**Kick-off memo: drywall panel lift**

Drylining crews and small builders need a hand-powered lift on wheels. With it, one person raises a sheet of plasterboard to the ceiling and holds it there while it is screwed on. Today that takes two people and a prop.

**What it must do**
- Carry one sheet of up to 1.2 x 4.8 m and 60 kg. Nothing may bend permanently at 1.5 times that load.
- Serve ceilings up to 3.0 m. Lowered, its carrying plane is at 1.6 m or less.
- Let one person load a sheet that stands on its long edge, so the carrying plane tips at least 55 degrees from level.
- Turn the sheet to any heading, and let it follow a ceiling that is 8 degrees out of level along the sheet, either way.
- Leave no more than 1.1 m of the longest sheet unsupported at each end.
- Need no more than 160 N at the hand with a full load. If the user lets go, the load stays where it is.
- Any rope, chain or belt that holds the load breaks at five times its working pull or more.

**Where it works**
- Indoors on building sites, in plaster dust and damp, on floors that aren't flat. Open, it stands within a circle of 1.9 m.
- It travels by van and goes up stairs: 45 kg at most in all, no packed piece longer than 1.4 m, and set up without tools.

**Making and selling it**
- We plan 2,400 a year at a middle price. Hire shops will compare it with others, so cost matters, but it has to survive hire.
- We are a small maker of welded steel trade equipment. Large press tools won't pay at this number. Small tools may, where one piece is used several times.

**Design reasoning**

## What one sheet asks of the lift

I rate the lift at 68 kg (670 N), a little over the heaviest sheet. There are three main load cases:
- a level sheet at full height
- a sheet standing on the tipped cradle
- a 4.8 m sheet hanging over both ends

The moving mast and cradle add about 205 N by estimate, so the hoist lifts some 875 N.

## Choices at the brief's limits

| Question | Alternative | Why it loses | Taken |
|---|---|---|---|
| Mast | One moving section | The cradle stands 141 mm above the mast and the mast's foot 47 mm above the floor. With the plane at 1,600, about 1,410 is left for a section. The stroke is 1,400, so 10 mm of overlap remains | Two moving sections |
| Section shape | Slotted square | Four bends | Slotted triangle, three bends |
| Hoist | Geared winch | Halves the effort, but doubles the turns and adds gears and a shaft | Rope wound directly by a large wheel |
| Holding | Ratchet and pawl | Holds in steps, and must be wound up to free the pawl | Self-wedging brake shoe |
| Sheet support | Fixed 1.4 m beam | (4.8 - 1.4) / 2 = 1.7 m overhangs | Beam with sliding outriggers |
| Base | Four legs | One wheel lifts on an uneven floor | Folding tripod |

## Three metres from a short mast

The housing is 1,160 long, the middle section 1,207 and the inner one 1,212. They lift 950 and 992, a stroke of 1,942, and keep overlaps of 210 and 215. All three are 1.9 sheet in S355. They slide on waxed faces with 0.7 play per face before coating.

One 3.5 mm rope does all the lifting. It runs over a sheave on the housing, down inside a V-shaped cover, under a sheave at the foot of the middle section, over another at its top, and down to the inner section's foot. The pulls on the middle section's two sheaves cancel, so the inner section rises first. When its anchor meets a pin, the middle section follows. The slots let sheaves and anchor reach the rope.

The mast sheaves are 47 across, which is 42 at the rope's centre, or 12 rope diameters. That is small, but the cover has little room for more. The rope is therefore a wear part, to be inspected daily.

## Winding up, and letting go

The rope winds on a 31.75 core in two layers. The handle turns at a radius of 169.5. In the outer layer the effort is 875 x 21.1 / 169.5 = 109 N before friction, and I estimate 135 N with it. Full lift takes 1,942 / (2π x 19.4) = 16 turns.

The brake shoe turns on a pivot 9 mm off the axle, inside a drum of 49.1 radius. The load drags the shoe the way that wedges it, from a friction of about 0.2 (9 / 49.1 at the lining's middle). The dry lining has about 0.4. A light spring keeps the shoe in touch, and lifting an arm frees it. Because grease would defeat it, the shoe turns on a dry bush.

The winch stands on a post that folds to the mast. A slotted bar and a hand-turned lock hold the post out against the rope's pull.

## A base that folds and stands on any floor

The castors pivot on a 1,500 circle. With trail and wheel they sweep 2 x (750 + 36 + 50) = 1,672. Each leg is a 19 x 35 tube in compression over a 9.5 rod in tension. A yoke sliding on the centre leg swings both outer legs through tie arms, and a sprung pin locks it open or folded.

The mast drops over an upright V-shaped hub and a peg. A hinged backstop wedges against the floor, to keep the lift from rolling back while it is loaded; its grip in plaster dust is to be tested.

## Standing the sheet up, then laying it flat

The cradle hinges 88 mm ahead of the mast. Level, it rests on the head by its weight, and a latch keeps it there. Unlatched, it tips 62 degrees to a stop. The head turns all round on a 25.4 post in S355.

The head also rocks 10 degrees either way. Two die springs of 970 N press a lever flat on a plate, whose edge is 21 mm from the middle: 2 x 970 x 0.021 = 41 N m. A full sheet therefore stays level up to about 60 mm off centre.

Two 860 mm crossarms push into tapered sockets and snap in. Under each is a wire hook that swings out to take the standing sheet's lower edge. Each outrigger locks at 0, 210, 533 or 838 out. Fully out, the end rests are 2,841 apart, so (4,800 - 2,841) / 2 = 980 mm overhangs.

## Making 2,400 a year

| Pieces | Material | Process | What it asks |
|---|---|---|---|
| Legs, beam, crossarms, outriggers | S235 tube | Saw, drill in jigs; cope the legs | Stock sizes, play for the coat |
| Mast sections | S355 sheet, 1.9 | Laser, press brake | Lips bent first; a slot that lets the punch in |
| Cheeks, webs, brackets, head | S235 or S355 plate | Laser, some bent | Few gauges, real bend radii |
| Hinge lugs (6 per lift), mast sheave cheeks (4) | S355; S235 | Blanked in small dies | One shape for every place |
| Cup and brake drum | S355 sheet | Spun | One shape used twice, round corners |
| Sheaves | Brass | Turned | Groove and bore in one set-up |
| Panel hooks; retaining hook | S355; spring steel | Bent wire | Straights between bends |
| Caps and grips | EPDM | Compression-moulded | Even walls, a tight fit |
| Crossarm tabs | Stainless spring strip | Laser, formed | Overbend for preload |

Frames are MIG-welded in jigs and powder-coated. Bush seats are bored after welding.

**Bought:** castors, rope with its swaged end, bushes, die and disc springs, index plungers, crank handle, clevis pins and fasteners.

## Order of assembly

1. Weld the frames. The yoke goes on the centre leg before the castor socket closes it.
2. Coat them, then bolt on legs, tie arms and backstop.
3. Seat the mast's housing on the hub. Reeve the rope, nest the sections in the housing and fit the stop screw.
4. Fit post, slide bar, brake and wheel; clamp the rope.
5. Set the head's post in the mast, pin on the head and then the cradle, and add outriggers, crossarms, hooks and caps.
6. Test under load.

## Check against the brief

| Target | Verdict |
|---|---|
| 1.5 times the load | **Missed** if a sheet is left tipped at full height: the mouths of the mast sections yield locally, and so does the rim of a bolt hole in the hinge plate. Level, I estimate 241 MPa in the mast (S355) and 201 in an outrigger (S235); to be tested. The outrigger's index hole, 25 mm inside the beam's end, has still to be worked out. Cutting each stroke by 150, to a plane of 3,050, and a thicker hinge plate must cure the tipped case; both have to be worked out, the plate for the longer legs of a wider base |
| 3.0 m ceiling; 1.6 m lowered | Met: 3,350 and 1,410; with the strokes cut, 3,050 and 1,410 |
| Tip 55 degrees | Met: 62 |
| Any heading; 8 degrees out of level | Met: all round; 10 either way |
| Overhang 1.1 m | Met: 980 mm |
| 160 N at the hand | About 135 N with a level sheet and waxed faces, to be tested. **Missed** with a tipped sheet or dry faces, which may need up to 220 N. The handle must move out to 260 mm: 220 x 169.5 / 260 = 143 N. The larger wheel must still fold |
| Holds when let go | To be tested; relies on a dry lining. The drum needs a cover against damp, and the brake must hold a full load with its lining wet |
| Rope factor of five | Met by estimate with a level sheet and waxed faces: 8 / 1.1 = 7. **Missed** in the worst case above: 220 N at the hand means 220 x 169.5 / 21.1 = 1,770 N in the rope, a factor of 4.5. Rope and ball end must break at 9 kN, by a higher wire grade: 9 / 1.77 = 5.1. That is close, so the rope's pull and the ball's grip are to be tested |
| 1.9 m circle, uneven floor | Met at the floor: 1,672, or 1,892 with the castors moved out, on three wheels |
| 45 kg; 1.4 m pieces; no tools | Pieces and tools met: the mast is longest at 1,221. As drawn, the lift weighs about 40 kg; the wider base, larger wheel, thicker hinge plate and brake cover add to that, so the mass must be summed again |
| Dust and damp | To be tested; nothing seals the mast |
| Survive hire | Not shown; mast, rope and brake need an endurance test before release |
| Middle price | Not costed |

Weak spots, all still open:
- At full height, a sideways push of about 1,060 N x 0.34 m / 3.35 m = 108 N can tip the loaded lift. The castors must go out to a radius of 860 (1,892 across); at 3,050 high, tipping then takes 1,060 x (0.43 - 0.036) / 3.05 = 137 N, to be tested. A tipped sheet hangs some 150 mm off the mast and leaves only (1,060 x 0.394 - 670 x 0.15) / 3.05 = 104 N, so a label at the handle must say to lay it flat before winding.
- The axle hole leaves 2.2 mm on the thin side of the brake's pivot, whose strength has to be worked out.
- The leg pivots' lock nuts must keep their play; drawn tight, they would bend the foot plate. Shouldered screws must set that play.
- The hook that keeps the sections in for carrying bends if the winch is wound hard against it. It must be made strong enough for that pull.

Not yet in the model that follows:
- Base, brake cover, rope and label: no release without them, as a sheet could fall
- Strokes, hinge plate and handle: they hold it up too, as the brief is missed
- Leg pivots' screws and a stronger retaining hook: also due before release

design.py (build123d, millimetres) builds the pieces and their assembly, and ends with product, the parts list, where each made piece names the folder of its shop programs. Its other words: bodies: what moves as one, the first standing still; joins: how the copies of a body hold; joints: a tree, each at 0 in the pose drawn; stops: copies that meet at the end of a range; loops: pins that close a linkage; couples: gears, screws, belts and cables; followers: pushed along until they touch; springs: their two ends; cables: drawn only; order: each copy with the way it comes from, and how far; show: about six seconds of the product at work; along: threaded on before the wire is fixed; carries: the load of its use; yearly: how many are made in a year; spec: the ratings, loads, sizes and flows of such a product. Part 1 of 3:

FILE: design.py
"""Drywall panel lift: folding tripod, three-stage cable mast, braked winch, tilting cradle."""
from math import asin, atan2, cos, degrees, dist, pi, radians, sin, sqrt, tan

from build123d import *


# Sheet gauges and plays
T_MAST, T_SOCKET, T, T_CUP, T_LUG, T_BAR = 1.9, 2.28, 3.04, 3.42, 4.76, 6.35
T_TAB, T_CATCH, T_PLATE, T_ANCHOR, T_SHOE = 0.76, 1.52, 9.53, 12.7, 15.88
PLAY = 0.3  # between painted faces that turn on each other
CAP_WALL, CAP_FIT = 2.5, 0.97  # rubber caps are 3% smaller than their tube

# Mast: three nested triangular sections that slide on wax; A is the distance from the axis to an outer face
MAST_Z, MAST_R, MAST_PLAY = 50, 2, 0.7  # the play takes both coats and half a degree on each ridge
HOUSING_A, HOUSING_L, HOUSING_SLOT = 20.4, 1160, 27
MIDDLE_A, MIDDLE_L = HOUSING_A - T_MAST - MAST_PLAY, 1207
INNER_A, INNER_L, INNER_SLOT = MIDDLE_A - T_MAST - MAST_PLAY, 1212, 14.287
MIDDLE_LIFT, INNER_LIFT = 950, 992
VEE_X, COVER_R, COVER_L = -56, 3, 1105  # cover, hub and pocket are bent about one centre
COVER_FLAT = (-HOUSING_A - VEE_X + COVER_R / 2) / cos(radians(30))
SPACER, POCKET_Z, POCKET_H = 5.8, 202, 38  # the pocket drops over the hub
COVER_OUT = COVER_R + T_MAST
SHEAVE_X, SHEAVE_ZS, SHEAVE_D, SHEAVE_W, SHEAVE_BORE = -27.5, (95, 1158), 47, 12, 8.2  # 12 rope diameters
SHEAVE_RIM, MAST_PIN_D = 9, 8  # the sheaves run greased on ISO 2341 pins
GUARD_DROP = SHEAVE_D / 2 + 1.5 + MAST_PIN_D / 2  # the pin under the lower sheave keeps the rope in; the upper one stops the anchor
GUARD_W = 9  # the rope guard over the upper sheave lets the anchor's prongs pass as the sections are nested
CHEEK_GAP, CHEEK_YS, CHEEK_W = SHEAVE_W + 1, (-38, 24), 26
MIDDLE_SLOT = CHEEK_GAP + 2 * T
TOP_X, TOP_Z, BAR_PIN_Z, TOP_D, TOP_W, TOP_GAP, TOP_BORE = -82, 1080, 1022, 55, 8, 9, 10.2  # on ISO 2341 pins of 10
CABLE_D, GROOVE_R, GROOVE_DEPTH, GROOVE_FLARE = 3.5, 2, 4.25, 22.5
ANCHOR_X, ANCHOR_SLOT, ANCHOR_HOLE, ANCHOR_LEAN, BALL_D = 1, 4.8, 6.5, 4.5, 9.5
ANCHOR_Z = SHEAVE_ZS[1] - GUARD_DROP - MAST_PIN_D / 2 - INNER_LIFT - T_ANCHOR
STOP_ALONG, STOP_Z = 22, SHEAVE_ZS[0] + CHEEK_YS[1] + MIDDLE_LIFT + 4  # an M8 screw stops the middle section
PAD_W, PAD_L, PAD_T = 19.05, 60, 9.525
HEAD_POST_D, SPIGOT_D, SOCKET_PLATE_Z = 25.4, 16, 1183.5  # the head's post turns in two plates of the inner section
KEEP_X, KEEP_Z, KEEP_WIRE, KEEP_LEAN, KEEP_LUG_Z, KEEP_LUG_L, KEEP_RISE = -26, 1142, 2.5, 44, 1200, 15, 15

# Tripod
BASE_R, LEG_W, LEG_H, LEG_WALL, LEG_TOP = 750, 19.05, 34.925, 1.5, 188
LEG_Z, COPE = LEG_TOP - LEG_H / 2, 5  # the legs' ends are coped to the round faces that they are welded to
FOOT_Z, FOOT_FRONT, HUB_TOP, HUB_FLAT = MAST_Z - T, -78, 232, 36
HUB_R = COVER_OUT + (SPACER - T_LUG) / 2
RIDGE_R = HUB_R + T_LUG
RIDGE_X = VEE_X - RIDGE_R
PEG_X, PEG_D, PEG_H = -38, 12.7, 20
LUG_W, LUG_L, LUG_R, LUG_HOLE, LEG_START = 24, 36, 2.5, 8.3, 14
FOOT_PLAY = 1.1  # under the outer legs' lower lugs, for the scatter of the welds; the upper lugs carry the hub
ROD_D, ROD_LOW, ROD_HIGH = 9.525, 52, 137
CASTOR_D, CASTOR_W, CASTOR_H, CASTOR_TRAIL, CASTOR_SOCKET_L = 100, 32, 128, 36, 64
STEM_DEPTH, CASTOR_TURNS = 30, (35, 55, 5)
YOKE_X, YOKE_L, YOKE_W, YOKE_H, YOKE_WALL, YOKE_LUG_X = -250, 78, 25.4, 41.275, 2.6, -222
RING_X, RING_L, RING_W, RING_H, RING_PUSH, LOCK_D = -192, 22, 31.75, 69.85, 6, 8
LEG_HOLE, YOKE_HOLE, RING_HOLE, YOKE_R = LOCK_D + 0.5, LOCK_D + 0.3, LOCK_D + 0.1, 4.5
GUIDE_D, GUIDE_HOLE, GUIDE_SLOT, GUIDE_ZS = 5, 5.1, 5.5, (-3.5, 8.5)
YOKE_BOTTOM = LEG_Z - YOKE_H / 2
RING_SPRING_L = RING_H - 2 * YOKE_WALL - YOKE_H
YOKE_TRAVEL = BASE_R - LEG_W / 2 + YOKE_X
TIE_D, TIE_WALL, TIE_FLAT, TIE_END, TIE_AT, VENT = 17.462, 1.2, 36, 13, 272, 3
TIE_Z = YOKE_BOTTOM - T_LUG - PLAY - TIE_WALL
TIE_DROP = LEG_TOP - LEG_H - TIE_Z - TIE_WALL - PLAY
BACKSTOP_D, BACKSTOP_R, BACKSTOP_X, BACKSTOP_Z, BACKSTOP_PIVOT = 12.7, 21, -93, 70.5, (-77, 87)
TIP_L, TIP_FLOOR, CATCH_X, CATCH_HOLE = 15, 6, -136, 3.2
BACKSTOP_LEG = BACKSTOP_Z - BACKSTOP_R - TIP_FLOOR

# Winch; along the post, z runs from its pivot and -x points away from the mast
PIVOT_X, PIVOT_Z, POST_LEAN, POST_Y, POST_D, POST_WALL, POST_L = -81, 256, 30, 43, 31.75, 1.5, 820
BRACKET_Y, BRACKET_H = (-41, 70), 28
FORK_W, FORK_RISE, FORK_EAR, FORK_PLAY = 28, 28, 20, 0.6
STUD_AT, STUD_D, STUD_HOLE, AXLE_AT, AXLE_OUT = 616, 14.287, 14.5, 696, 99
PLATE_Y, PLATE_FROM, PLATE_TO, PLATE_OUT = POST_Y + POST_D / 2, 596, 732, 155
BAR_W, BAR_SLOT, BAR_SLOT_END, BAR_HEAD_R, LOCK_ARM = 38, 10.5, 98, 32, 22
LOCK_PAST = 2  # degrees that the lock's slot runs on past the stud
RIM_R, RIM_D, RIM_WALL, RIM_Y, SPOKE_D, SPOKE_TURN, CRANK_R = 184, 12.7, 1.5, -43, 7.938, 181, 169.5
CUP_D, CUP_H, CUP_R, CUP_YS, CUP_HOLE, CABLE_HOLE, CABLE_HOLE_R = 105, 32, 7, (-23, 13), 32, 5, 27
CORE_D, CORE_BORE, CORE_YS = 31.75, 25.4, (-31, 20)
BUSH_BORE, BUSH_D, BUSH_L, BUSH_FLANGE = 22.23, CORE_BORE + 0.06, 19, 3.2  # 7/8 inch sintered bush as pressed in
SLEEVE_D, SLEEVE_BORE, AXLE_HOLE, SLEEVE_Y = 28.575, 12.7, 12.5, CORE_YS[0] - BUSH_FLANGE - PLAY  # on an M12 bolt
DRUM_R, LINING_T, LINING_MIDDLE, LINING_ARC = CUP_D / 2 - T_CUP, 3, 315, 100
BRAKE_TURN, THROW, THROW_TURN, BRAKE_HUB_D, SHOE_Y = 7, 9, 45, 44.45, 46
JOURNAL_D, SHOE_BORE, DRY_L, DRY_FLANGE_D, DRY_FLANGE = 35, 39, 16, 47, 2  # ISO 3547 flanged dry bush in the shoe
ARM_D, ARM_UP, ARM_FROM, ARM_TO, GRIP_L = 9.525, 12.5, -22, -152, 88
SPRING_PIN, SPRING_PIN_D, SPRING_PIN_HOLE = (-22, -36), 9.525, 9.7
EYE_X, EYE_H, EYE_W, EYE_R, EYE_HOLE = -44, 4.5, 9, 3.5, 2.5  # the brake spring hangs in two eyes
SPRING_Y, BRAKE_HUB_Y = SHOE_Y + 6, SHOE_Y - T_SHOE - PLAY
BOSS_D, BOSS_L, BOSS_THREAD = 19.05, 20, 14

# Head and cradle; x runs along the beam, y along the crossarms
SWIVEL, TILT, TILT_MOST, LATCH_OPEN = -60, 48, 62, 55
HEAD_Z = MAST_Z + INNER_L + T_BAR
HEAD_W, HEAD_BACK, LATCH_Y, LATCH_STUD_Z, LATCH_ARM = 52.5, 27, 18, -24, 16
HINGE_Y, HINGE_DROP, HINGE_HOLE = -88, 18, 12.3  # ISO 2341 pin of 12
# The head rocks sideways on an ISO 2341 pin of 10. Two springs press a lever flat on the head plate; rocking lifts it by one edge
ROCK, ROCK_DROP, ROCK_HOLE, BLOCK_W, BLOCK_H, BLOCK_L = 10, 22, 10.3, 31.75, 28.575, 2 * (HEAD_BACK - T_LUG) - 1
LEVER_W, LEVER_YS, LEVER_SLEEVE_D, LEVER_SLEEVE_L, TONGUE_W = 44.45, (-92, -38), 25.4, 45, 42
HEAD_SPRING_X, HEAD_SPRING_Y, HEAD_SPRING_D, SPRING_PEG_D = 10.3, -50, 19.5, 9.525  # ISO 10243 springs of 20 x 32
LEVER_DROP = HINGE_DROP + LEVER_SLEEVE_D / 2
ROCK_FLOOR = LEVER_DROP + T_BAR
HEAD_H = ROCK_DROP + (ROCK_FLOOR - ROCK_DROP - HEAD_W / 2 * sin(radians(ROCK))) / cos(radians(ROCK))
BODY_W, BODY_H, BODY_NOSE, GUSSET_L, GUSSET_H, GUSSET_Y = 60, 75, 20, 115, 43, -13
GUSSET_FOOT, RELIEF_Y = 13, -28  # gussets and cheeks end level, and pass over the mast socket as the cradle rocks
BODY_RISE = HINGE_DROP + T + 2 * PLAY  # over its pin: the level body rests on the head's rear edge only
LEVEL = -TILT - degrees(2 * PLAY / (HEAD_BACK - HINGE_Y))
BEAM_L, BEAM_W, BEAM_H, BEAM_WALL, BEAM_R, BEAM_HOLE = 1140, 38.1, 50.8, 2.4, 4, 10.5
OUT_L, OUT_W, OUT_H, OUT_WALL, OUT_Y, OUT_NOSE, OUT_HOLE = 1150, 14.287, 44.45, 2, 9.1, 22, 6.5
OUT_LOCKS, PLUNGER_X, PLUNGER_THREAD, RISER_L, TEE_L = (0, 210, 533, 838), 545, 12, 25.4, 100  # index holes
OUT_DRAIN, OUT_DRAIN_D = (930, -8), 4
PLUNGER_BOSS_L = PLUNGER_THREAD - BEAM_WALL + 1
ARM_X, CROSS_L, CROSS_W, CROSS_WALL, CAP_L = 500, 860, 31.75, 1.5, 40
WEDGE_YS, WEDGE_HALVES, HEM_R, HEM_LEG = (-65, 35), (30, 41), 3.5, 8  # taper of the crossarms' sockets
WEDGE_PLAY, WEDGE_SHORT, WEDGE_EAR = 0.25, 8, (5, 10)  # the coats take up the play
SOCKET_DROP = HEM_R + T_LUG / 2  # from the crossarm to the socket's floor
CROSS_Z = BEAM_H / 2 + T_SOCKET + SOCKET_DROP  # underside of the crossarms
TAB_L, TAB_W, TAB_ROOT, TAB_RIVETS, RIVET_HOLE = 82, 20, 32, (8, 22), 4.1
FINGER_W, FINGER_L, FINGER_SLIT = 6, 5, 1
HOOK_Y, HOOK_WIRE, HOOK_EYE, HOOK_SLEEVE_D, HOOK_SLEEVE_L, HOOK_SPREAD = -375, 5.5, 6.5, 19.05, 21, 4
HOOK_BORE, HOOK_TURNS, DISC_H = 6.4, (-32, -17), 0.85  # DIN 2093 disc springs, squeezed by half of their cone to 460 N

UP = (Align.CENTER, Align.CENTER, Align.MIN)
DOWN = (Align.CENTER, Align.CENTER, Align.MAX)


def polar(r, angle):
    return r * cos(radians(angle)), r * sin(radians(angle))


def heading(a, b):
    return degrees(atan2(b[1] - a[1], b[0] - a[0]))


def on_vee(along, out, side=1):
    """Frame on a flank of the V: z out of the flank, y or -y upward."""
    return Pos(VEE_X, 0) * Rot(0, 0, 30 * side) * Pos(along, out * side) * Rot(-90 * side, 0, 0)


def front(x, y, z, angle=0):
    """Frame that faces the user: x to the right, y up, z toward -y."""
    return Pos(x, y, z) * Rot(90, 0, 0) * Rot(0, 0, angle)


def at(frame, x=0, y=0, z=0):
    return tuple((frame * Pos(x, y, z)).position)


def way(frame, x=0, y=0, z=0):
    return tuple((frame * Pos(x, y, z)).position - frame.position)


# Sizes that follow from the linkages
HINGE = at(on_vee(20, HUB_R + T_LUG + LUG_L))[:2]
CASTOR = polar(BASE_R, 60)
LEG_REACH, LEG_TURN = dist(HINGE, CASTOR), heading(HINGE, CASTOR)
TIE_PIN = at(Pos(*HINGE) * Rot(0, 0, LEG_TURN), TIE_AT)[:2]
TIE_L, TIE_TURN = dist((YOKE_LUG_X, LUG_L), TIE_PIN), heading((YOKE_LUG_X, LUG_L), TIE_PIN)
CENTRE_L = BASE_R - LEG_W / 2 + RIDGE_X
OUTER_L = LEG_REACH - LEG_W / 2 - LEG_START
CENTRE_ROD = ((0, ROD_LOW), (CENTRE_L, ROD_HIGH))
OUTER_ROD = ((LUG_L, ROD_LOW - 2), (LEG_REACH - LEG_W / 2, ROD_HIGH))
CATCH_AT = (RIDGE_X - CATCH_X) / cos(radians(heading(*CENTRE_ROD)))
POST = Pos(PIVOT_X, 0, PIVOT_Z) * Rot(0, -POST_LEAN, 0)
STUD, AXLE = at(POST, z=STUD_AT)[::2], at(POST, -AXLE_OUT, z=AXLE_AT)[::2]
BAR_L, BAR_TURN = dist(STUD, (TOP_X, BAR_PIN_Z)), heading(STUD, (TOP_X, BAR_PIN_Z))
FORK_YS = (BRACKET_Y[0] + 1.5 * T + FORK_PLAY, BRACKET_Y[1] - 1.5 * T - FORK_PLAY)
POST_FOOT = FORK_EAR + (POST_Y - FORK_YS[0]) * tan(radians(FORK_RISE)) + T / 2 / cos(radians(FORK_RISE))
ECCENTRIC = polar(THROW, THROW_TURN)
ARM_EYE = (EYE_X, ARM_UP - ARM_D / 2 - EYE_H)
SPRING_L = dist(SPRING_PIN, ARM_EYE) - SPRING_PIN_D / 2 - EYE_H - EYE_HOLE  # inside its hooks
OUT_END = BEAM_L / 2 + RISER_L / 2 + OUT_NOSE  # outer end of an outrigger that is pushed in
OUT_HOLES = [OUT_L - OUT_END + PLUNGER_X - out for out in OUT_LOCKS]


# Stock shapes
def box_tube(w, h, wall, length, r=3):
    with BuildPart() as tube:
        with BuildSketch(Plane.YZ):
            RectangleRounded(w, h, r)
            RectangleRounded(w - 2 * wall, h - 2 * wall, r - wall, mode=Mode.SUBTRACT)
        extrude(amount=length)
    return tube.part


def flat_bar(w, h, length):
    with BuildPart() as bar:
        Box(w, h, length, align=UP)
    return bar.part


def plate(corners, t, r=2, holes=()):
    with BuildPart() as piece:
        with BuildSketch() as outline:
            Polygon(*corners, align=None)
            fillet(outline.vertices(), r)
            for x, y, d in holes:
                with Locations((x, y)):
                    Circle(d / 2, mode=Mode.SUBTRACT)
        extrude(amount=t, dir=(0, 0, 1))
    return piece.part


def folded(middle, t, r, length):
    """Sheet folded along z; middle: the corners of its middle line, r: the inside radius."""
    with BuildPart() as piece:
        with BuildSketch():
            with BuildLine():
                FilletPolyline(*middle, radius=r + t / 2)
            trace(line_width=t)
        extrude(amount=length, dir=(0, 0, 1))
    return piece.part


def turned(profile):
    with BuildPart() as piece:
        with BuildSketch(Plane.XZ):
            Polygon(*profile, align=None)
        revolve(axis=Axis.Z)
    return piece.part


def sleeve(d, bore, length, edge=0.5):
    with BuildPart() as piece:
        Cylinder(d / 2, length, align=UP)
        chamfer(piece.edges().filter_by(GeomType.CIRCLE), edge)
        if bore:
            Hole(bore / 2)
    return piece.part


def bent(d, moves):
    """Wire that starts along x and bends toward y; a move is (feed, turn, bend, radius)."""
    tip = Location()
    with BuildPart() as wire:
        with BuildLine():
            for feed, turn, bend, r in moves:
                if feed:
                    Line(at(tip), at(tip, feed))
                tip = tip * Pos(feed, 0) * Rot(turn, 0, 0)
                if bend:
                    arc = [tip * Pos(0, r) * Rot(0, 0, a) * Pos(0, -r) for a in (0, bend / 2, bend)]
                    ThreePointArc(*map(at, arc))
                    tip = arc[-1]
        with BuildSketch(Plane.YZ):
            Circle(d / 2)
        sweep()
    return wire.part


def round_cap(d, length, floor, r):
    """Rubber cap for a round end of diameter d; its mouth is at z = 0."""
    with BuildPart() as cap:
        Cylinder(d / 2 + CAP_WALL, length, align=UP)
        fillet(cap.edges().sort_by(Axis.Z)[-1], r)
        Cylinder(CAP_FIT * d / 2, length - floor, align=UP, mode=Mode.SUBTRACT)
    return cap.part


def coil(outer, wire, length):
    with BuildPart() as spring:
        Cylinder(outer / 2, length, align=UP)
        Hole(outer / 2 - wire)
    return spring.part


# Tripod
def vee(r, t, flat, height):
    apex = -2 * (r + t / 2)
    x, y = polar(flat + sqrt(3) * (r + t / 2), 30)
    return folded([(apex + x, -y), (apex, 0), (apex + x, y)], t, r, height)


def make_hub():
    return vee(HUB_R, T_LUG, HUB_FLAT, HUB_TOP - FOOT_Z)


def make_foot_plate():
    half = [(FOOT_FRONT, 64), (-48, 64), (-18, 28), (12, 13)]
    holes = [(HINGE[0], side * HINGE[1], LUG_HOLE) for side in (-1, 1)] + [(PEG_X, 0, PEG_D + 0.2)]
    return plate(half + [(x, -y) for x, y in half[::-1]], T_LUG, 12, holes)


def make_hinge_plate():
    """Goes round the hub, and carries the upper hinges of both outer legs."""
    (x, y), r = HINGE, HUB_R + T_LUG
    half = [(RIDGE_X - 20, 22), (x - 12, y + 12), (x + 12, y + 12), at(on_vee(HUB_FLAT, r))[:2]]
    corners = half + [(VEE_X - 2 * r, 0)] + [(u, -v) for u, v in half[::-1]]
    return plate(corners, T_LUG, r, [(x, side * y, LUG_HOLE) for side in (-1, 1)])


def make_peg():
    r, top = PEG_D / 2, T_LUG + PEG_H
    return turned([(0, 0), (r, 0), (r, top - 8), (r - 3, top), (0, top)])


def make_lug():
    with BuildPart() as lug:
        with BuildSketch() as outline:
            Rectangle(LUG_L, LUG_W, align=(Align.MIN, Align.CENTER))
            fillet(outline.vertices().group_by(Axis.X)[-1], LUG_R)
            Circle(LUG_W / 2)
            Circle(LUG_HOLE / 2, mode=Mode.SUBTRACT)
        extrude(amount=T_LUG)
    return lug.part


LEG_LOCKS = [RIDGE_X - RING_X + travel for travel in (0, YOKE_TRAVEL - 8)]  # open, and folded clear of the end weld


CENTRE_COPES = ((-RIDGE_R, RIDGE_R), (CENTRE_L + LEG_W / 2, LEG_W / 2))  # centre and radius
OUTER_COPES = ((OUTER_L + LEG_W / 2, LEG_W / 2),)


def coped_leg(start, end, copes):
    with BuildPart() as leg:
        add(Pos(start, 0) * box_tube(LEG_W, LEG_H, LEG_WALL, end - start))
        for x, r in copes:
            with Locations((x, 0, 0)):
                Hole(r)
    return leg.part


def make_centre_leg():
    with BuildPart() as leg:
        add(coped_leg(-COPE, CENTRE_L + COPE, CENTRE_COPES))
        with Locations([(x, 0, 0) for x in LEG_LOCKS]):
            Cylinder(LEG_HOLE / 2, LEG_H, align=DOWN, mode=Mode.SUBTRACT)
    return leg.part


def make_outer_leg():
    return coped_leg(0, OUTER_L + COPE, OUTER_COPES)


def brace_rod(ends):
    """Rod along x, mitred so that both ends stand upright when it is in place."""
    length, slope = dist(*ends), heading(*ends)
    with BuildPart() as rod:
        with BuildSketch(Plane.YZ.offset(-ROD_D)):
            Circle(ROD_D / 2)
        extrude(amount=length + 2 * ROD_D)
        for x, keep in ((0, Keep.TOP), (length, Keep.BOTTOM)):
            split(bisect_by=Plane((x, 0, 0), z_dir=way(Rot(0, slope, 0), 1)), keep=keep)
    return rod.part


def make_centre_rod():
    with BuildPart() as rod:
        add(brace_rod(CENTRE_ROD))
        with Locations((CATCH_AT, 0, 0)):
            Hole(CATCH_HOLE / 2)
    return rod.part


def make_outer_rod():
    return brace_rod(OUTER_ROD)


def make_castor_socket():
    with BuildPart() as socket:
        add(sleeve(LEG_W, 10.2, CASTOR_SOCKET_L))
        Cylinder(6, STEM_DEPTH, align=UP, mode=Mode.SUBTRACT)  # M12 for the castor's stem
    return socket.part


GUIDE_SLOT_L = 2 * (RING_PUSH - GUIDE_ZS[0]) + GUIDE_D
RING_GUIDE_ZS = [(YOKE_H - RING_H) / 2 + YOKE_WALL + z for z in GUIDE_ZS]

def make_yoke():
    with BuildPart() as yoke:
        add(box_tube(YOKE_W, YOKE_H, YOKE_WALL, YOKE_L, YOKE_R))
        with Locations((RING_X - YOKE_X, 0, 0)):
            Cylinder(YOKE_HOLE / 2, YOKE_H, align=DOWN, mode=Mode.SUBTRACT)
        with BuildSketch(Plane.XZ):  # the ring's guide pins run in it
            with Locations((RING_X - YOKE_X, 0)):
                SlotOverall(GUIDE_SLOT_L, GUIDE_SLOT, rotation=90)
        extrude(amount=YOKE_W, mode=Mode.SUBTRACT)
    return yoke.part


def make_release_ring():
    with BuildPart() as ring:
        add(box_tube(RING_W, RING_H, YOKE_WALL, RING_L, YOKE_R))
        with Locations((RING_L / 2, 0, 0)):
            Cylinder(RING_HOLE / 2, RING_H, align=DOWN, mode=Mode.SUBTRACT)
        with Locations((RING_L / 2, 0, 0), *[front(RING_L / 2, 0, z) for z in RING_GUIDE_ZS]):
            Cylinder(GUIDE_HOLE / 2, RING_H, align=UP, mode=Mode.SUBTRACT)
    return ring.part


def headed_pin(d, head, length, edge):
    """Stands on its head, 2 high, which is welded to the release ring."""
    r, top = d / 2, 2 + length
    return turned([(0, 0), (head / 2, 0), (head / 2, 2), (r, 2), (r, top - edge), (r - edge, top), (0, top)])


def make_lock_pin():
    return headed_pin(LOCK_D, 12.7, 2 * YOKE_WALL + 4.5, 1)


def make_guide_pin():
    """Two guide the ring and end its travel."""
    return headed_pin(GUIDE_D, 9.525, 2 * YOKE_WALL + 0.3, 0.3)


RING_SPRING = (11, 1.1)  # outside diameter and wire


def make_ring_spring():
    return coil(*RING_SPRING, RING_SPRING_L)


def make_tie_arm():
    length, wide = TIE_L + 2 * TIE_END, pi * (TIE_D - TIE_WALL) / 2 + TIE_WALL
    neck = TIE_FLAT + 1.2 * TIE_D
    with BuildPart() as arm:
        for mode, less, slit in ((Mode.ADD, 0, 2 * TIE_WALL), (Mode.SUBTRACT, 2 * TIE_WALL, 0.05)):
            with BuildSketch(Plane.YZ.offset(TIE_FLAT)):
                SlotOverall(wide - less, slit)
            with BuildSketch(Plane.YZ.offset(neck)) as bore:
                Circle((TIE_D - less) / 2)
            loft(mode=mode)
            extrude(Plane.YZ.offset(neck) * bore.sketch_local, amount=length / 2 - neck, mode=mode)
        with BuildSketch(Plane.YZ):
            SlotOverall(wide, 2 * TIE_WALL)
        extrude(amount=TIE_FLAT)
        with Locations((TIE_END, 0, 0)):
            Hole(LUG_HOLE / 2)
        mirror(about=Plane.YZ.offset(length / 2))
        with Locations((length / 2, 0, 0)):
            Cylinder(VENT / 2, TIE_D, align=DOWN, mode=Mode.SUBTRACT)  # drain
    return arm.part


TIE_GROOVE = TIE_DROP + 2 * TIE_WALL + 2 * PLAY


def make_tie_stud():
    a, b = TIE_GROOVE, TIE_GROOVE + 0.75  # groove for an E-clip DIN 6799 6
    return turned([(0, 0), (6.35, 0), (6.35, TIE_DROP), (4, TIE_DROP), (4, a), (3, a), (3, b), (4, b),
                   (4, b + 1.5), (3.5, b + 2), (0, b + 2)])


BACKSTOP_MOVES = [(BACKSTOP_LEG, 0, 180, BACKSTOP_R), (BACKSTOP_LEG, 0, 0, 0)]


def make_backstop():
    """A strut that meets the floor 14 degrees before dead centre and 2.4 too long, so that it wedges as the lift rolls back."""
    return bent(BACKSTOP_D, BACKSTOP_MOVES)


def make_backstop_lug():
    length = VEE_X - sqrt(RIDGE_R**2 - (T_LUG / 2 + 1.6) ** 2) - BACKSTOP_PIVOT[0]
    return plate([(-7.5, -7.5), (length, -7.5), (length, 7.5), (-7.5, 7.5)], T_LUG, 3, [(0, 0, 6.2)])


def make_backstop_ear():
    x, crown = BACKSTOP_X - BACKSTOP_PIVOT[0], BACKSTOP_Z + BACKSTOP_D / 2 - BACKSTOP_PIVOT[1]
    corners = [(x - 8, crown), (3, crown), (7.5, -4), (7.5, 7.5), (-10, 7.5), (x - 8, -3)]
    return plate(corners, T_LUG, 3, [(0, 0, 6.2)])


def make_backstop_tip():
    return round_cap(BACKSTOP_D, TIP_L, TIP_FLOOR, 5)


def make_backstop_catch():
    """Turn-button on the centre rod; the raised backstop lies on its ends."""
    return plate([(-11, -34), (11, -34), (11, 34), (-11, 34)], T_CATCH, 2, [(0, 0, CATCH_HOLE)])


# Mast
def mast_section(a, slot, length):
    a -= T_MAST / 2
    corners = [(-a, slot / 2), (-a, sqrt(3) * a), (2 * a, 0), (-a, -sqrt(3) * a), (-a, -slot / 2)]
    return folded(corners, T_MAST, MAST_R, length)


def make_housing():
    return mast_section(HOUSING_A, HOUSING_SLOT, HOUSING_L)


def make_middle_section():
    return mast_section(MIDDLE_A, MIDDLE_SLOT, MIDDLE_L)


def make_inner_section():
    with BuildPart() as section:
        add(mast_section(INNER_A, INNER_SLOT, INNER_L))
        with BuildSketch(*[Plane(Rot(0, 0, turn) * front(0, -INNER_A, z - MAST_Z)) for turn in (30, 150)
                           for z in (ANCHOR_Z + T_ANCHOR / 2, SOCKET_PLATE_Z + T_PLATE / 2)]):
            SlotOverall(18, 6.5)  # anchor and socket plate are plug-welded through both flanks, and ground flush
        extrude(amount=-T_MAST, mode=Mode.SUBTRACT)
    return section.part


KEEP_ALONG = (KEEP_X - VEE_X + (COVER_R + T_MAST / 2) / 2) / cos(radians(30))


def make_cover():
    with BuildPart() as cover:
        add(vee(COVER_R, T_MAST, COVER_FLAT, COVER_L))
        with BuildSketch(*[Plane(Pos(-VEE_X, 0, KEEP_Z - MAST_Z) * on_vee(KEEP_ALONG, COVER_R, side)) for side in (-1, 1)]):
            SlotOverall(4.6, KEEP_WIRE + 0.6)  # the retaining hook's pins pass at a slant
        with BuildSketch(Plane(Pos(-VEE_X, 0, STOP_Z - MAST_Z) * on_vee(STOP_ALONG, COVER_R))):
            Circle(8.5 / 2)
        extrude(amount=T_MAST, mode=Mode.SUBTRACT)
        with BuildSketch(Plane.XY.offset(TOP_Z - MAST_Z)):  # window for the top sheave
            edge = [at(Pos(-VEE_X, 0) * on_vee(4.5, out, side))[:2] for out, side in ((10, -1), (0, -1), (0, 1), (10, 1))]
            Polygon(*edge, (-20, 0), align=None)
        extrude(amount=TOP_D / 2, both=True, mode=Mode.SUBTRACT)
    return cover.part


def make_stop_pad():
    with BuildPart() as pad:
        Box(PAD_W, PAD_L, PAD_T)
        Hole(4)  # M8 for the stop screw
    return pad.part


def make_mast_floor():
    nose, tail = VEE_X - 2 * COVER_OUT, 2 * HOUSING_A
    half = (tail - nose) / 2 / sqrt(3)
    corners = [(nose, 0), ((nose + tail) / 2, -half), (tail, 0), ((nose + tail) / 2, half)]
    return plate(corners, T, COVER_OUT, [(PEG_X, 0, PEG_D + 0.5)])


def make_pocket():
    return vee(COVER_OUT + SPACER, T, HUB_FLAT + 1 + SPACER, POCKET_H)


def make_pocket_spacer():
    return flat_bar(SPACER, SPACER, POCKET_H)


BRACKET_X = VEE_X - COVER_OUT  # the post bracket's back lies on the cover's ridge


def make_post_bracket():
    ear, near, far = PIVOT_X - BRACKET_X, BRACKET_Y[0] + T / 2, BRACKET_Y[1] - T / 2
    tip = ear - BRACKET_H / 2
    with BuildPart() as bracket:
        add(folded([(tip, near), (-T / 2, near), (-T / 2, far), (tip, far)], T, T, BRACKET_H))
        fillet(bracket.edges().filter_by(Axis.Y).group_by(Axis.X)[0], 10)
        with Locations(front(ear, 0, BRACKET_H / 2)):
            Hole(LUG_HOLE / 2)
    return bracket.part


STAY_Y = sqrt(3) * HOUSING_A - (sqrt(3) - 1) * (MAST_R + T_MAST)  # widest place of the housing
BRACE_Y, BRACE_L = (2 * HOUSING_A - BRACKET_X) * tan(radians(30)), 74


def make_bracket_stay():
    length = -BRACKET_X - HOUSING_A + 6
    return plate([(0, 0), (length, 0), (length, BRACKET_H), (0, BRACKET_H)], T, 1)


def make_bracket_brace():
    """Lies on the housing's far flank, and backs the ear under the post."""
    return plate([(0, 0), (BRACE_L, 0), (BRACE_L, BRACKET_H), (0, BRACKET_H)], T, 1)


CHEEK_EDGE = VEE_X - 2 * COVER_OUT + sqrt(3) * TOP_GAP / 2 - TOP_X  # where it meets the cover


def make_sheave_cheek():
    corners = [(-34, -93), (CHEEK_EDGE, -106), (CHEEK_EDGE, 53), (-34, 37)]
    return plate(corners, T, 2, [(0, 0, 10.3), (0, BAR_PIN_Z - TOP_Z, 10.3)])


def sheave(d, width, rim, bore):
    """Its flanks narrow to the rim; the groove is round at its root and flares outward."""
    centre, (x, y) = d / 2 - GROOVE_DEPTH + GROOVE_R, polar(GROOVE_R, 90 + GROOVE_FLARE)
    mouth = y + (d / 2 - centre - x) * tan(radians(GROOVE_FLARE))
    flank = [(bore / 2, width / 2), (d / 2 - 2.5 * (width - rim) / 2, width / 2)][:1 + (rim < width)]
    half = flank + [(d / 2, rim / 2), (d / 2, mouth), (centre + x, y)]
    with BuildPart() as wheel:
        with BuildSketch(Plane.XZ.shift_origin((0, 0, width / 2))):
            with BuildLine():
                Polyline(*[(r, -z) for r, z in half[::-1]], *half)
                ThreePointArc((centre + x, y), (centre - GROOVE_R, 0), (centre + x, -y))
            make_face()
        revolve(axis=Axis.Z)
    return wheel.part


def make_top_sheave():
    return sheave(TOP_D, TOP_W, TOP_W, TOP_BORE)


def make_mast_sheave():
    return sheave(SHEAVE_D, SHEAVE_W, SHEAVE_RIM, SHEAVE_BORE)


CHEEK_BACK, CHEEK_R = T_MAST - MIDDLE_A - SHEAVE_X, 2
CHEEK_CORNERS = [(CHEEK_BACK - x, CHEEK_YS[i]) for x, i in ((CHEEK_W, 0), (0, 0), (0, 1), (CHEEK_W, 1))]
CHEEK_HOLES = [(0, y, MAST_PIN_D + 0.3) for y in (0, -GUARD_DROP)]


def make_pocket_cheek():
    return plate(CHEEK_CORNERS, T, CHEEK_R, CHEEK_HOLES)


def make_rope_guard():
    """Keeps a slack rope on the upper sheave."""
    root, tip = -(CHEEK_GAP + T) / 2, SHEAVE_RIM / 2 + 0.5
    return plate([(0, root), (GUARD_W, root), (GUARD_W, tip), (0, tip)], T, 1)


def filler(nose, half_width, t, r, holes=()):
    """Plate that fits inside the inner section, with a nose in its slot."""
    a = INNER_A - T_MAST - 0.1
    half = [(2 * a - 6 * sqrt(3), 6), (4 - a, sqrt(3) * a - 4 / sqrt(3)), (-a, sqrt(3) * a - 8), (-a, half_width), (nose, half_width)]
    return plate(half + [(x, -y) for x, y in half[::-1]], t, r, holes)


PRONG_X, PRONG_Y, ANCHOR_SLOT_X = SHEAVE_X - 3, CHEEK_GAP / 2 - 1.3, -7.2  # the rising cable passes between the prongs
ROPE_SEAT = Pos(ANCHOR_X, 0) * Rot(0, -ANCHOR_LEAN, 0)


def anchor_blank():
    return filler(PRONG_X, PRONG_Y, T_ANCHOR, 1)


def make_anchor():
    """The rope's ball end swivels under a hole that leans toward the sheave, so the rope clears its edges at any lift."""
    with BuildPart() as anchor:
        add(anchor_blank())
        with BuildSketch():
            SlotCenterPoint((PRONG_X, 0), (ANCHOR_SLOT_X, 0), ANCHOR_SLOT)
        extrude(amount=T_ANCHOR, mode=Mode.SUBTRACT)
        with Locations(ROPE_SEAT):
            Hole(ANCHOR_HOLE / 2)
    return anchor.part


def make_keep_lug():
    """Rises toward its tip, so that the retaining hook is drawn in."""
    h, mitre = T_BAR / 2, T_BAR / 2 * tan(radians(KEEP_RISE))
    with BuildPart() as lug:
        with BuildSketch(Plane.XZ):
            Polygon((-h, -mitre), (h, mitre), (h, KEEP_LUG_L), (-h, KEEP_LUG_L), align=None)
        extrude(amount=INNER_SLOT / 2, both=True)
    return lug.part


def make_mast_socket():
    """Caps the inner section, welded all round; the head's post turns in it, greased."""
    return plate([polar(2 * MIDDLE_A, 120 * i) for i in range(3)], T_BAR, 6, [(0, 0, HEAD_POST_D + 0.3)])


def make_socket_plate():
    """Holds the foot of the head's post, and ties the lips of the slot together."""
    return filler(-INNER_A, INNER_SLOT / 2 - 0.3, T_PLATE, 0.5, [(0, 0, SPIGOT_D + 0.3)])


# Retaining hook: two pins that are sprung into the cover and stay clear of the sheaves' pins, two legs, and a hairpin nose
# The nose is narrower than the keep lug, whose tip so bears in its bends; it is bent past square, so that the pull draws it in
KEEP_IN, KEEP_PIN, KEEP_LEG, KEEP_R, KEEP_CLOSE, KEEP_BEND, KEEP_REACH = 17, 5, 61, 5, 19.5, 105, 5
KEEP_TOE = degrees(asin(-cos(radians(KEEP_BEND)) * sin(radians(KEEP_CLOSE))))
KEEP_TWIST = degrees(atan2(1, -sin(radians(KEEP_BEND)) * tan(radians(KEEP_CLOSE))))
KEEP_NOSE = (KEEP_IN + KEEP_PIN + KEEP_R * cos(radians(KEEP_CLOSE)) + KEEP_REACH * sin(radians(KEEP_TOE))
             - (KEEP_LEG + KEEP_R * sin(radians(KEEP_BEND))) * sin(radians(KEEP_CLOSE))) / cos(radians(KEEP_TOE))
KEEP_MOVES = [(KEEP_PIN, 0, 90 + KEEP_CLOSE, KEEP_R), (KEEP_LEG, 90, KEEP_BEND, KEEP_R),
              (KEEP_REACH, -KEEP_TWIST, 180 + 2 * KEEP_TOE, KEEP_NOSE), (KEEP_REACH, KEEP_TWIST, KEEP_BEND, KEEP_R),
              (KEEP_LEG, -90, 90 + KEEP_CLOSE, KEEP_R), (KEEP_PIN, 0, 0, 0)]


def make_retaining_hook():
    return bent(KEEP_WIRE, KEEP_MOVES)


# Winch
def make_post():
    with BuildPart() as post:
        Cylinder(POST_D / 2, POST_L, align=UP)
        Hole(POST_D / 2 - POST_WALL)
        split(bisect_by=Plane((0, 0, POST_FOOT), z_dir=way(Rot(FORK_RISE, 0, 0), z=1)))
        with Locations(front(0, 0, STUD_AT)):
            Hole(STUD_HOLE / 2)
    return post.part


def make_post_fork():
    """Two ears on the pivot, and a sloping back on which the post stands."""
    near, far = FORK_YS
    top = FORK_EAR + (far - near) * tan(radians(FORK_RISE))
    with BuildPart() as fork:
        add(folded([(near, -12), (near, FORK_EAR), (far, top), (far, -12)], T, T, FORK_W))
        fillet(fork.edges().filter_by(Axis.X).group_by(Axis.Y)[0], 11)
        with Locations(Pos(0, 0, FORK_W / 2) * Rot(0, 90, 0)):
            Hole(LUG_HOLE / 2)
    return fork.part


def make_fork_web():
    """Stands between the fork's ears, under its back."""
    ends = (FORK_YS[0] + T / 2, FORK_YS[1] - T / 2)
    tops = [(y, POST_FOOT + (y - POST_Y) * tan(radians(FORK_RISE)) - T / cos(radians(FORK_RISE))) for y in ends]
    return plate([(ends[0], 11), (ends[1], 11), *tops[::-1]], T, T)


def make_post_cap():
    return round_cap(POST_D, 44, 3, 4)


PLATE_HOLES = [(0, 0, AXLE_HOLE), (*at(Rot(0, 0, BRAKE_TURN - POST_LEAN), *SPRING_PIN)[:2], SPRING_PIN_HOLE)]


def make_winch_bracket():
    """About the axle: x toward the post, y along it; two flanges butt on the post."""
    low, high, out, flange = PLATE_FROM - AXLE_AT, PLATE_TO - AXLE_AT, AXLE_OUT - PLATE_OUT, 42
    root = AXLE_OUT - POST_D / 2
    with BuildPart() as bracket:
        with BuildSketch() as outline:
            Polygon((AXLE_OUT + 6, low), (AXLE_OUT + 6, high), (out + 22, high), (out, high - 30), (out, -48),
                    (root - flange - 6, low), align=None)
            fillet(outline.vertices().filter_by(lambda v: v.X < 0), 15)
            for x, y, d in PLATE_HOLES:
                with Locations((x, y)):
                    Circle(d / 2, mode=Mode.SUBTRACT)
        extrude(amount=T_BAR)
        for y, side in ((low, -1), (high, 1)):
            edge = y + side * 2 * T_BAR
            lip = folded([(y - side, T_BAR / 2), (edge, T_BAR / 2), (edge, 38)], T_BAR, 1.5 * T_BAR, flange)
            add(Plane.YZ.offset(root - flange) * lip)
    return bracket.part


STUD_COLLAR = POST_Y + POST_D / 2 - 2 - T_BAR / 2 - PLAY
STUD_JOURNAL = STUD_COLLAR + T_BAR + T + 3 * PLAY


def make_bar_stud():
    r, a, b = STUD_D / 2, STUD_COLLAR, STUD_JOURNAL
    return turned([(0, 0), (r, 0), (r, a), (5, a), (5, b), (3.1, b), (3.1, b + 2), (4, b + 2),
                   (4, b + 12), (3, b + 13), (0, b + 13)])  # M8 for the nut


def make_slide_bar():
    with BuildPart() as bar:
        with BuildSketch():
            with Locations((BAR_L / 2, 0)):
                SlotCenterToCenter(BAR_L, BAR_W)
            with Locations(polar(6, 90 - BAR_TURN)):
                Circle(BAR_HEAD_R)
            Circle(BAR_SLOT / 2, mode=Mode.SUBTRACT)
            Rectangle(BAR_L - BAR_SLOT_END, BAR_SLOT, align=(Align.MIN, Align.CENTER), mode=Mode.SUBTRACT)
            for place, d in (((BAR_L, 0), 10.3), (polar(LOCK_ARM, 90 - BAR_TURN), 6.4)):
                with Locations(place):
                    Circle(d / 2, mode=Mode.SUBTRACT)
        extrude(amount=T_BAR)
    return bar.part


def make_bar_lock():
    """Swings over the post's stud, which bears on the slot's inner arc, not on its end, and so can't turn it open."""
    with BuildPart() as lock:
        with BuildSketch():
            with Locations((0, -LOCK_ARM / 2 - 1)):
                RectangleRounded(28, LOCK_ARM + 20, 7)
            with BuildLine():
                path = CenterArc((0, 0), LOCK_ARM, 210, 60 + LOCK_PAST)
            SlotArc(path, 10.3, mode=Mode.SUBTRACT)
            Circle(6.3 / 2, mode=Mode.SUBTRACT)
        extrude(amount=T)
    return lock.part


def brake_hub_blank():
    r, step, top = (JOURNAL_D - 0.06) / 2, PLATE_Y - SHOE_Y - DRY_FLANGE - PLAY, PLATE_Y - BRAKE_HUB_Y
    return turned([(0, 0), (BRAKE_HUB_D / 2, 0), (BRAKE_HUB_D / 2, step), (r, step), (r, top - 0.3), (r - 0.3, top), (0, top)])


def make_brake_hub():
    """The shoe's bush turns on it dry, so that no grease is in the drum."""
    with BuildPart() as hub:
        add(brake_hub_blank())
        with Locations((-THROW, 0)):
            Hole(AXLE_HOLE / 2)
    return hub.part


def make_spring_pin():
    """Carries an eye of the brake spring."""
    return sleeve(SPRING_PIN_D, 0, T_BAR + PLATE_Y - SHOE_Y + 6)


def make_spring_eye():
    """Takes a hook of the brake spring."""
    with BuildPart() as eye:
        with BuildSketch():
            with BuildLine():
                tip = CenterArc((0, 0), EYE_R, -78, 156)
                Polyline(tip @ 1, (-EYE_H, EYE_W / 2), (-EYE_H, -EYE_W / 2), tip @ 0)
            make_face()
            Circle(EYE_HOLE / 2, mode=Mode.SUBTRACT)
        extrude(amount=T_MAST)
    return eye.part


def make_brake_shoe(bore=SHOE_BORE):
    """The load drags it round the eccentric and so wedges it, from a friction of 0.2."""
    r = DRUM_R - LINING_T
    with BuildPart() as shoe:
        with BuildSketch() as outline:
            with BuildLine():
                face = CenterArc((0, 0), r, LINING_MIDDLE - LINING_ARC / 2 - 4, LINING_ARC + 8)
                Polyline(face @ 1, (22, 37), (-8, 37), (-40, 20), (-40, 4), (-7, -20), face @ 0)
            make_face()
            fillet(outline.vertices(), 3)
            with Locations(ECCENTRIC):
                Circle(bore / 2, mode=Mode.SUBTRACT)
        extrude(amount=T_SHOE)
    return shoe.part

def make_brake_lining():
    """Bonded to the shoe."""
    half = [(T_SHOE / 2 - 0.5, DRUM_R), (T_SHOE / 2 - 0.7, DRUM_R - LINING_T)]
    with BuildPart() as lining:
        with BuildSketch(Plane(Rot(0, -LINING_ARC / 2, 0) * Plane.YZ.location)):
            Polygon(*half, *[(-y, r) for y, r in half[::-1]], align=None)
        revolve(axis=Axis.Y, revolution_arc=LINING_ARC)
    return lining.part


def make_brake_arm():
    with BuildPart() as arm:
        Cylinder(ARM_D / 2, ARM_FROM - ARM_TO, align=UP)
    return arm.part


def make_brake_grip():
    r, wave = ARM_D / 2 + 2, (GRIP_L - 8) / 4
    with BuildPart() as grip:
        with BuildSketch(Plane.XZ):
            with BuildLine():
                Polyline((r, 4), (r + 2.5, 3), (r + 2.5, 0), (0, 0), (0, GRIP_L), (r - 2, GRIP_L), (r, GRIP_L - 4))
                for i in range(4):  # finger hollows
                    ThreePointArc((r, 4 + i * wave), (r - 0.7, 4 + (i + 0.5) * wave), (r, 4 + (i + 1) * wave))
            make_face()
        revolve(axis=Axis.Z)
        Cylinder(CAP_FIT * ARM_D / 2, GRIP_L - 3, align=UP, mode=Mode.SUBTRACT)
    return grip.part


BRAKE_SPRING = (10, 1)  # outside diameter and wire; it pulls 11 N, and 26 N with the arm lifted


def make_brake_spring():
    return coil(*BRAKE_SPRING, SPRING_L)


def make_axle_sleeve():
    r, step, top = (BUSH_BORE - 0.08) / 2, BRAKE_HUB_Y - CORE_YS[1] - BUSH_FLANGE - PLAY, BRAKE_HUB_Y - SLEEVE_Y
    return turned([(SLEEVE_BORE / 2, 0), (SLEEVE_D / 2, 0), (SLEEVE_D / 2, step), (r, step), (r, top - 0.5), (r - 0.5, top),
                   (SLEEVE_BORE / 2, top)])


def make_core():
    return sleeve(CORE_D, CORE_BORE, CORE_YS[1] - CORE_YS[0])


def make_cup():
    """One is the wheel's hub, the other the brake drum; the cable winds between them."""
    with BuildPart() as cup:
        Cylinder(CUP_D / 2, CUP_H, align=UP)
        fillet(cup.edges().sort_by(Axis.Z)[0], CUP_R + T_CUP)
        offset(amount=-T_CUP, openings=cup.faces().sort_by(Axis.Z)[-1])
        Hole(CUP_HOLE / 2)
        with Locations((CABLE_HOLE_R, 0)):
            Hole(CABLE_HOLE / 2)
    return cup.part


SPOKE_L = RIM_R - RIM_D / 2 - CUP_D / 2 - 0.05


def make_spoke():
    with BuildPart() as spoke:
        Cylinder(SPOKE_D / 2, SPOKE_L, align=UP)
    return spoke.part


def make_rim():
    with BuildPart() as rim:
        Torus(RIM_R, RIM_D / 2)
        Torus(RIM_R, RIM_D / 2 - RIM_WALL, mode=Mode.SUBTRACT)
    return rim.part


def make_handle_boss():
    with BuildPart() as boss:
        add(sleeve(BOSS_D, 6.8, BOSS_L))
        Cylinder(4, BOSS_THREAD, align=UP, mode=Mode.SUBTRACT)  # M8 for the revolving handle
    return boss.part


# Head and cradle
def channel(width, depth, start, end):
    """Channel along y, its back at z = 0 and its flanges downward."""
    half = (width - T) / 2
    corners = [(-half, -depth), (-half, -T / 2), (half, -T / 2), (half, -depth)]
    return Plane.XZ.offset(-end) * folded(corners, T, T, end - start)


def make_head():
    """The lower edge of its nose is the stop for the tilted body."""
    pin = Pos(HINGE_Y, -HINGE_DROP)
    stop = [at(pin * Rot(0, 0, TILT_MOST), -BODY_NOSE, -along)[:2] for along in (4, 28)]
    side = [(HINGE_Y, 0), (HINGE_Y, -2 * T), (HINGE_Y - 10, -2 * T), (HINGE_Y - 16, -16), (HINGE_Y - 15, -28), *stop,
            (HEAD_SPRING_Y - 3, -HEAD_H), (HEAD_BACK, -HEAD_H), (HEAD_BACK, -24), (HEAD_BACK - 4, -18), (HEAD_BACK, -12), (HEAD_BACK, 0)]
    with BuildPart() as head:
        add(channel(HEAD_W, 60, HINGE_Y - 20, HEAD_BACK))
        with BuildSketch(Plane.YZ):
            Polygon(*side, align=None)
            with Locations(pin):
                Circle(HINGE_HOLE / 2, mode=Mode.SUBTRACT)
        extrude(amount=HEAD_W, both=True, mode=Mode.INTERSECT)
        with BuildSketch(Plane.YZ):
            with Locations((LATCH_Y, LATCH_STUD_Z)):
                Circle(4)
        extrude(amount=-HEAD_W, mode=Mode.SUBTRACT)
    return head.part


def make_bulkhead():
    """Welded into the head on three sides, from outside."""
    x, low = HEAD_W / 2 - T - 0.2, 1 - HEAD_H
    return plate([(-x, low), (0, 1.5 - ROCK_FLOOR), (x, low), (x, -T), (-x, -T)], T_LUG, T, [(0, -ROCK_DROP, ROCK_HOLE)])


def make_head_plate():
    """Turns on the mast socket; its wings stop the rocking head, and the centring lever lies on its tongue."""
    half = [(TONGUE_W / 2, HEAD_SPRING_Y), (TONGUE_W / 2, 0), (25.4, 6), (25.4, 30)]
    return plate(half + [(-x, y) for x, y in half[::-1]], T_PLATE, 1, [(0, 0, HEAD_POST_D + 0.2)])


ROCK_HOLE_Y, BLOCK_BORE = ROCK_FLOOR - ROCK_DROP - BLOCK_H / 2, HEAD_POST_D + 0.1


def make_rock_block():
    with BuildPart() as block:
        add(flat_bar(BLOCK_W, BLOCK_H, BLOCK_L))
        with Locations(front(0, 0, BLOCK_L / 2)):
            Hole(BLOCK_BORE / 2)
        with Locations((0, ROCK_HOLE_Y)):
            Hole(ROCK_HOLE / 2)
    return block.part


POST_HOLE_Z = BLOCK_H / 2 - ROCK_HOLE_Y


def head_post_blank():
    r, foot, end = HEAD_POST_D / 2, SPIGOT_D / 2, BLOCK_H + T_PLATE + HEAD_Z - SOCKET_PLATE_Z + 1.5
    step = end - T_PLATE - 2.5
    return turned([(0, 0), (r - 2.5, 0), (r, 2.5), (r, step - 1), (r - 1, step), (foot, step), (foot, end - 1.5), (foot - 1.5, end), (0, end)])


def make_head_post():
    """Goes through plate and block, which take its moment by bearing."""
    with BuildPart() as post:
        add(head_post_blank())
        with Locations(front(0, 0, POST_HOLE_Z)):
            Hole(ROCK_HOLE / 2)
    return post.part


def make_centring_lever():
    """Holds the cradle level up to 40 N m, and pushes it back from either stop with 65 N m."""
    corners = [(side * LEVER_W / 2, LEVER_YS[i]) for side, i in ((-1, 0), (1, 0), (1, 1), (-1, 1))]
    return plate(corners, T_BAR, 2, [(side * HEAD_SPRING_X, HEAD_SPRING_Y, SPRING_PEG_D + 0.2) for side in (-1, 1)])


def make_lever_sleeve():
    return sleeve(LEVER_SLEEVE_D, HINGE_HOLE, LEVER_SLEEVE_L)  # on the tilt pin


def make_spring_peg():
    return sleeve(SPRING_PEG_D, 0, 14, 1)  # plug-welded into the lever from below


def make_latch_stud():
    return sleeve(7.938, 0, T + 12)


BODY_FRONT, BODY_BACK = HINGE_Y - BODY_NOSE - T, HEAD_BACK + 3


def make_tilt_body():
    """Top and end wall."""
    width, corner = BODY_W - 2 * T, (BODY_FRONT + T / 2, -T / 2)
    with BuildPart() as body:
        add(Plane.YZ.offset(-width / 2) * folded([(corner[0], -BODY_H), corner, (BODY_BACK, -T / 2)], T, T, width))
        with BuildSketch(Plane.XZ):
            with Locations((0, -22)):
                RectangleRounded(18, 19, 3)
        extrude(amount=-BODY_FRONT, mode=Mode.SUBTRACT)
    return body.part


def make_tilt_cheek():
    corners = [(BODY_FRONT, 0), (BODY_FRONT, -BODY_H), (BODY_FRONT + 30, -BODY_H), (RELIEF_Y, -GUSSET_H), (GUSSET_Y + 4, -GUSSET_H),
               (6, -22), (BODY_BACK, -22), (BODY_BACK, 0)]
    return plate(corners, T, 2 * T, [(HINGE_Y, -BODY_RISE, HINGE_HOLE)])


def make_latch():
    """Hooks under the head's stud when the cradle is level."""
    with BuildPart() as latch:
        with BuildSketch() as outline:
            Polygon((-7, 7), (45, 7), (45, -5), (14, -9), (11, -28), (-9, -28), align=None)
            fillet(outline.vertices(), 4)
            with BuildLine():
                path = CenterArc((0, 0), LATCH_ARM, 210, 57.5)
            SlotArc(path, 9.5, mode=Mode.SUBTRACT)
            Circle(6.3 / 2, mode=Mode.SUBTRACT)
        extrude(amount=T)
    return latch.part


def make_gusset():
    return plate([(0, 0), (0, -GUSSET_H), (GUSSET_FOOT, -GUSSET_H), (GUSSET_L, -3), (GUSSET_L, 0)], T, 1)


def make_beam():
    with BuildPart() as beam:
        add(box_tube(BEAM_W, BEAM_H, BEAM_WALL, BEAM_L, BEAM_R))
        with Locations([(BEAM_L / 2 + side * PLUNGER_X, -side * OUT_Y, 0) for side in (-1, 1)]):
            Cylinder(BEAM_HOLE / 2, BEAM_H, align=DOWN, mode=Mode.SUBTRACT)
    return beam.part


def make_divider():
    """Stands on the beam's floor, welded at its ends, and guides the outriggers side by side."""
    h = BEAM_H / 2 - BEAM_WALL
    return plate([(0, -h), (BEAM_L, -h), (BEAM_L, h - 0.5), (0, h - 0.5)], T)


WEDGE = [(-WEDGE_HALVES[0], WEDGE_YS[0]), (WEDGE_HALVES[0], WEDGE_YS[0]), (WEDGE_HALVES[1], WEDGE_YS[1]), (-WEDGE_HALVES[1], WEDGE_YS[1])]
WEDGE_EDGE = Pos(*WEDGE[2]) * Rot(0, 0, heading(WEDGE[1], WEDGE[2]) - 90)  # at the socket's mouth, x outward


def make_arm_socket():
    with BuildPart() as socket:
        with BuildSketch():
            Polygon(*WEDGE, align=None)
        extrude(amount=T_SOCKET)
        with BuildSketch(Plane(WEDGE_EDGE * front(0, 0, T_SOCKET + HEM_R))):  # open hem
            Circle(HEM_R + T_SOCKET)
            Circle(HEM_R, mode=Mode.SUBTRACT)
            split(bisect_by=Plane.YZ)
            with Locations((0, HEM_R)):
                Rectangle(HEM_LEG, T_SOCKET, align=(Align.MAX, Align.MIN))
        mirror(extrude(amount=dist(WEDGE[1], WEDGE[2])), about=Plane.YZ)
    return socket.part


def make_wedge_plate():
    """Its edges seat in the hems' curls as the tab clicks."""
    seat, (out, along) = sqrt(HEM_R**2 - (T_LUG / 2) ** 2) - WEDGE_PLAY, WEDGE_EAR
    edge = [(seat, WEDGE_SHORT - dist(WEDGE[1], WEDGE[2])), (seat, 0), (seat + out, 0), (seat + out, along)]
    half = [at(WEDGE_EDGE, *corner)[:2] for corner in edge]
    with BuildPart() as wedge:
        with BuildSketch() as outline:
            Polygon(*half, *[(-x, y) for x, y in half[::-1]], align=None)
            rows = outline.vertices().group_by(Axis.Y)
            fillet(rows[0] + rows[-1], 4)
            fillet(rows[1], 1)
        extrude(amount=T_LUG)
    return wedge.part


def make_plunger_boss():
    return sleeve(15.875, 10, PLUNGER_BOSS_L)  # M10 x 1 for the index plunger
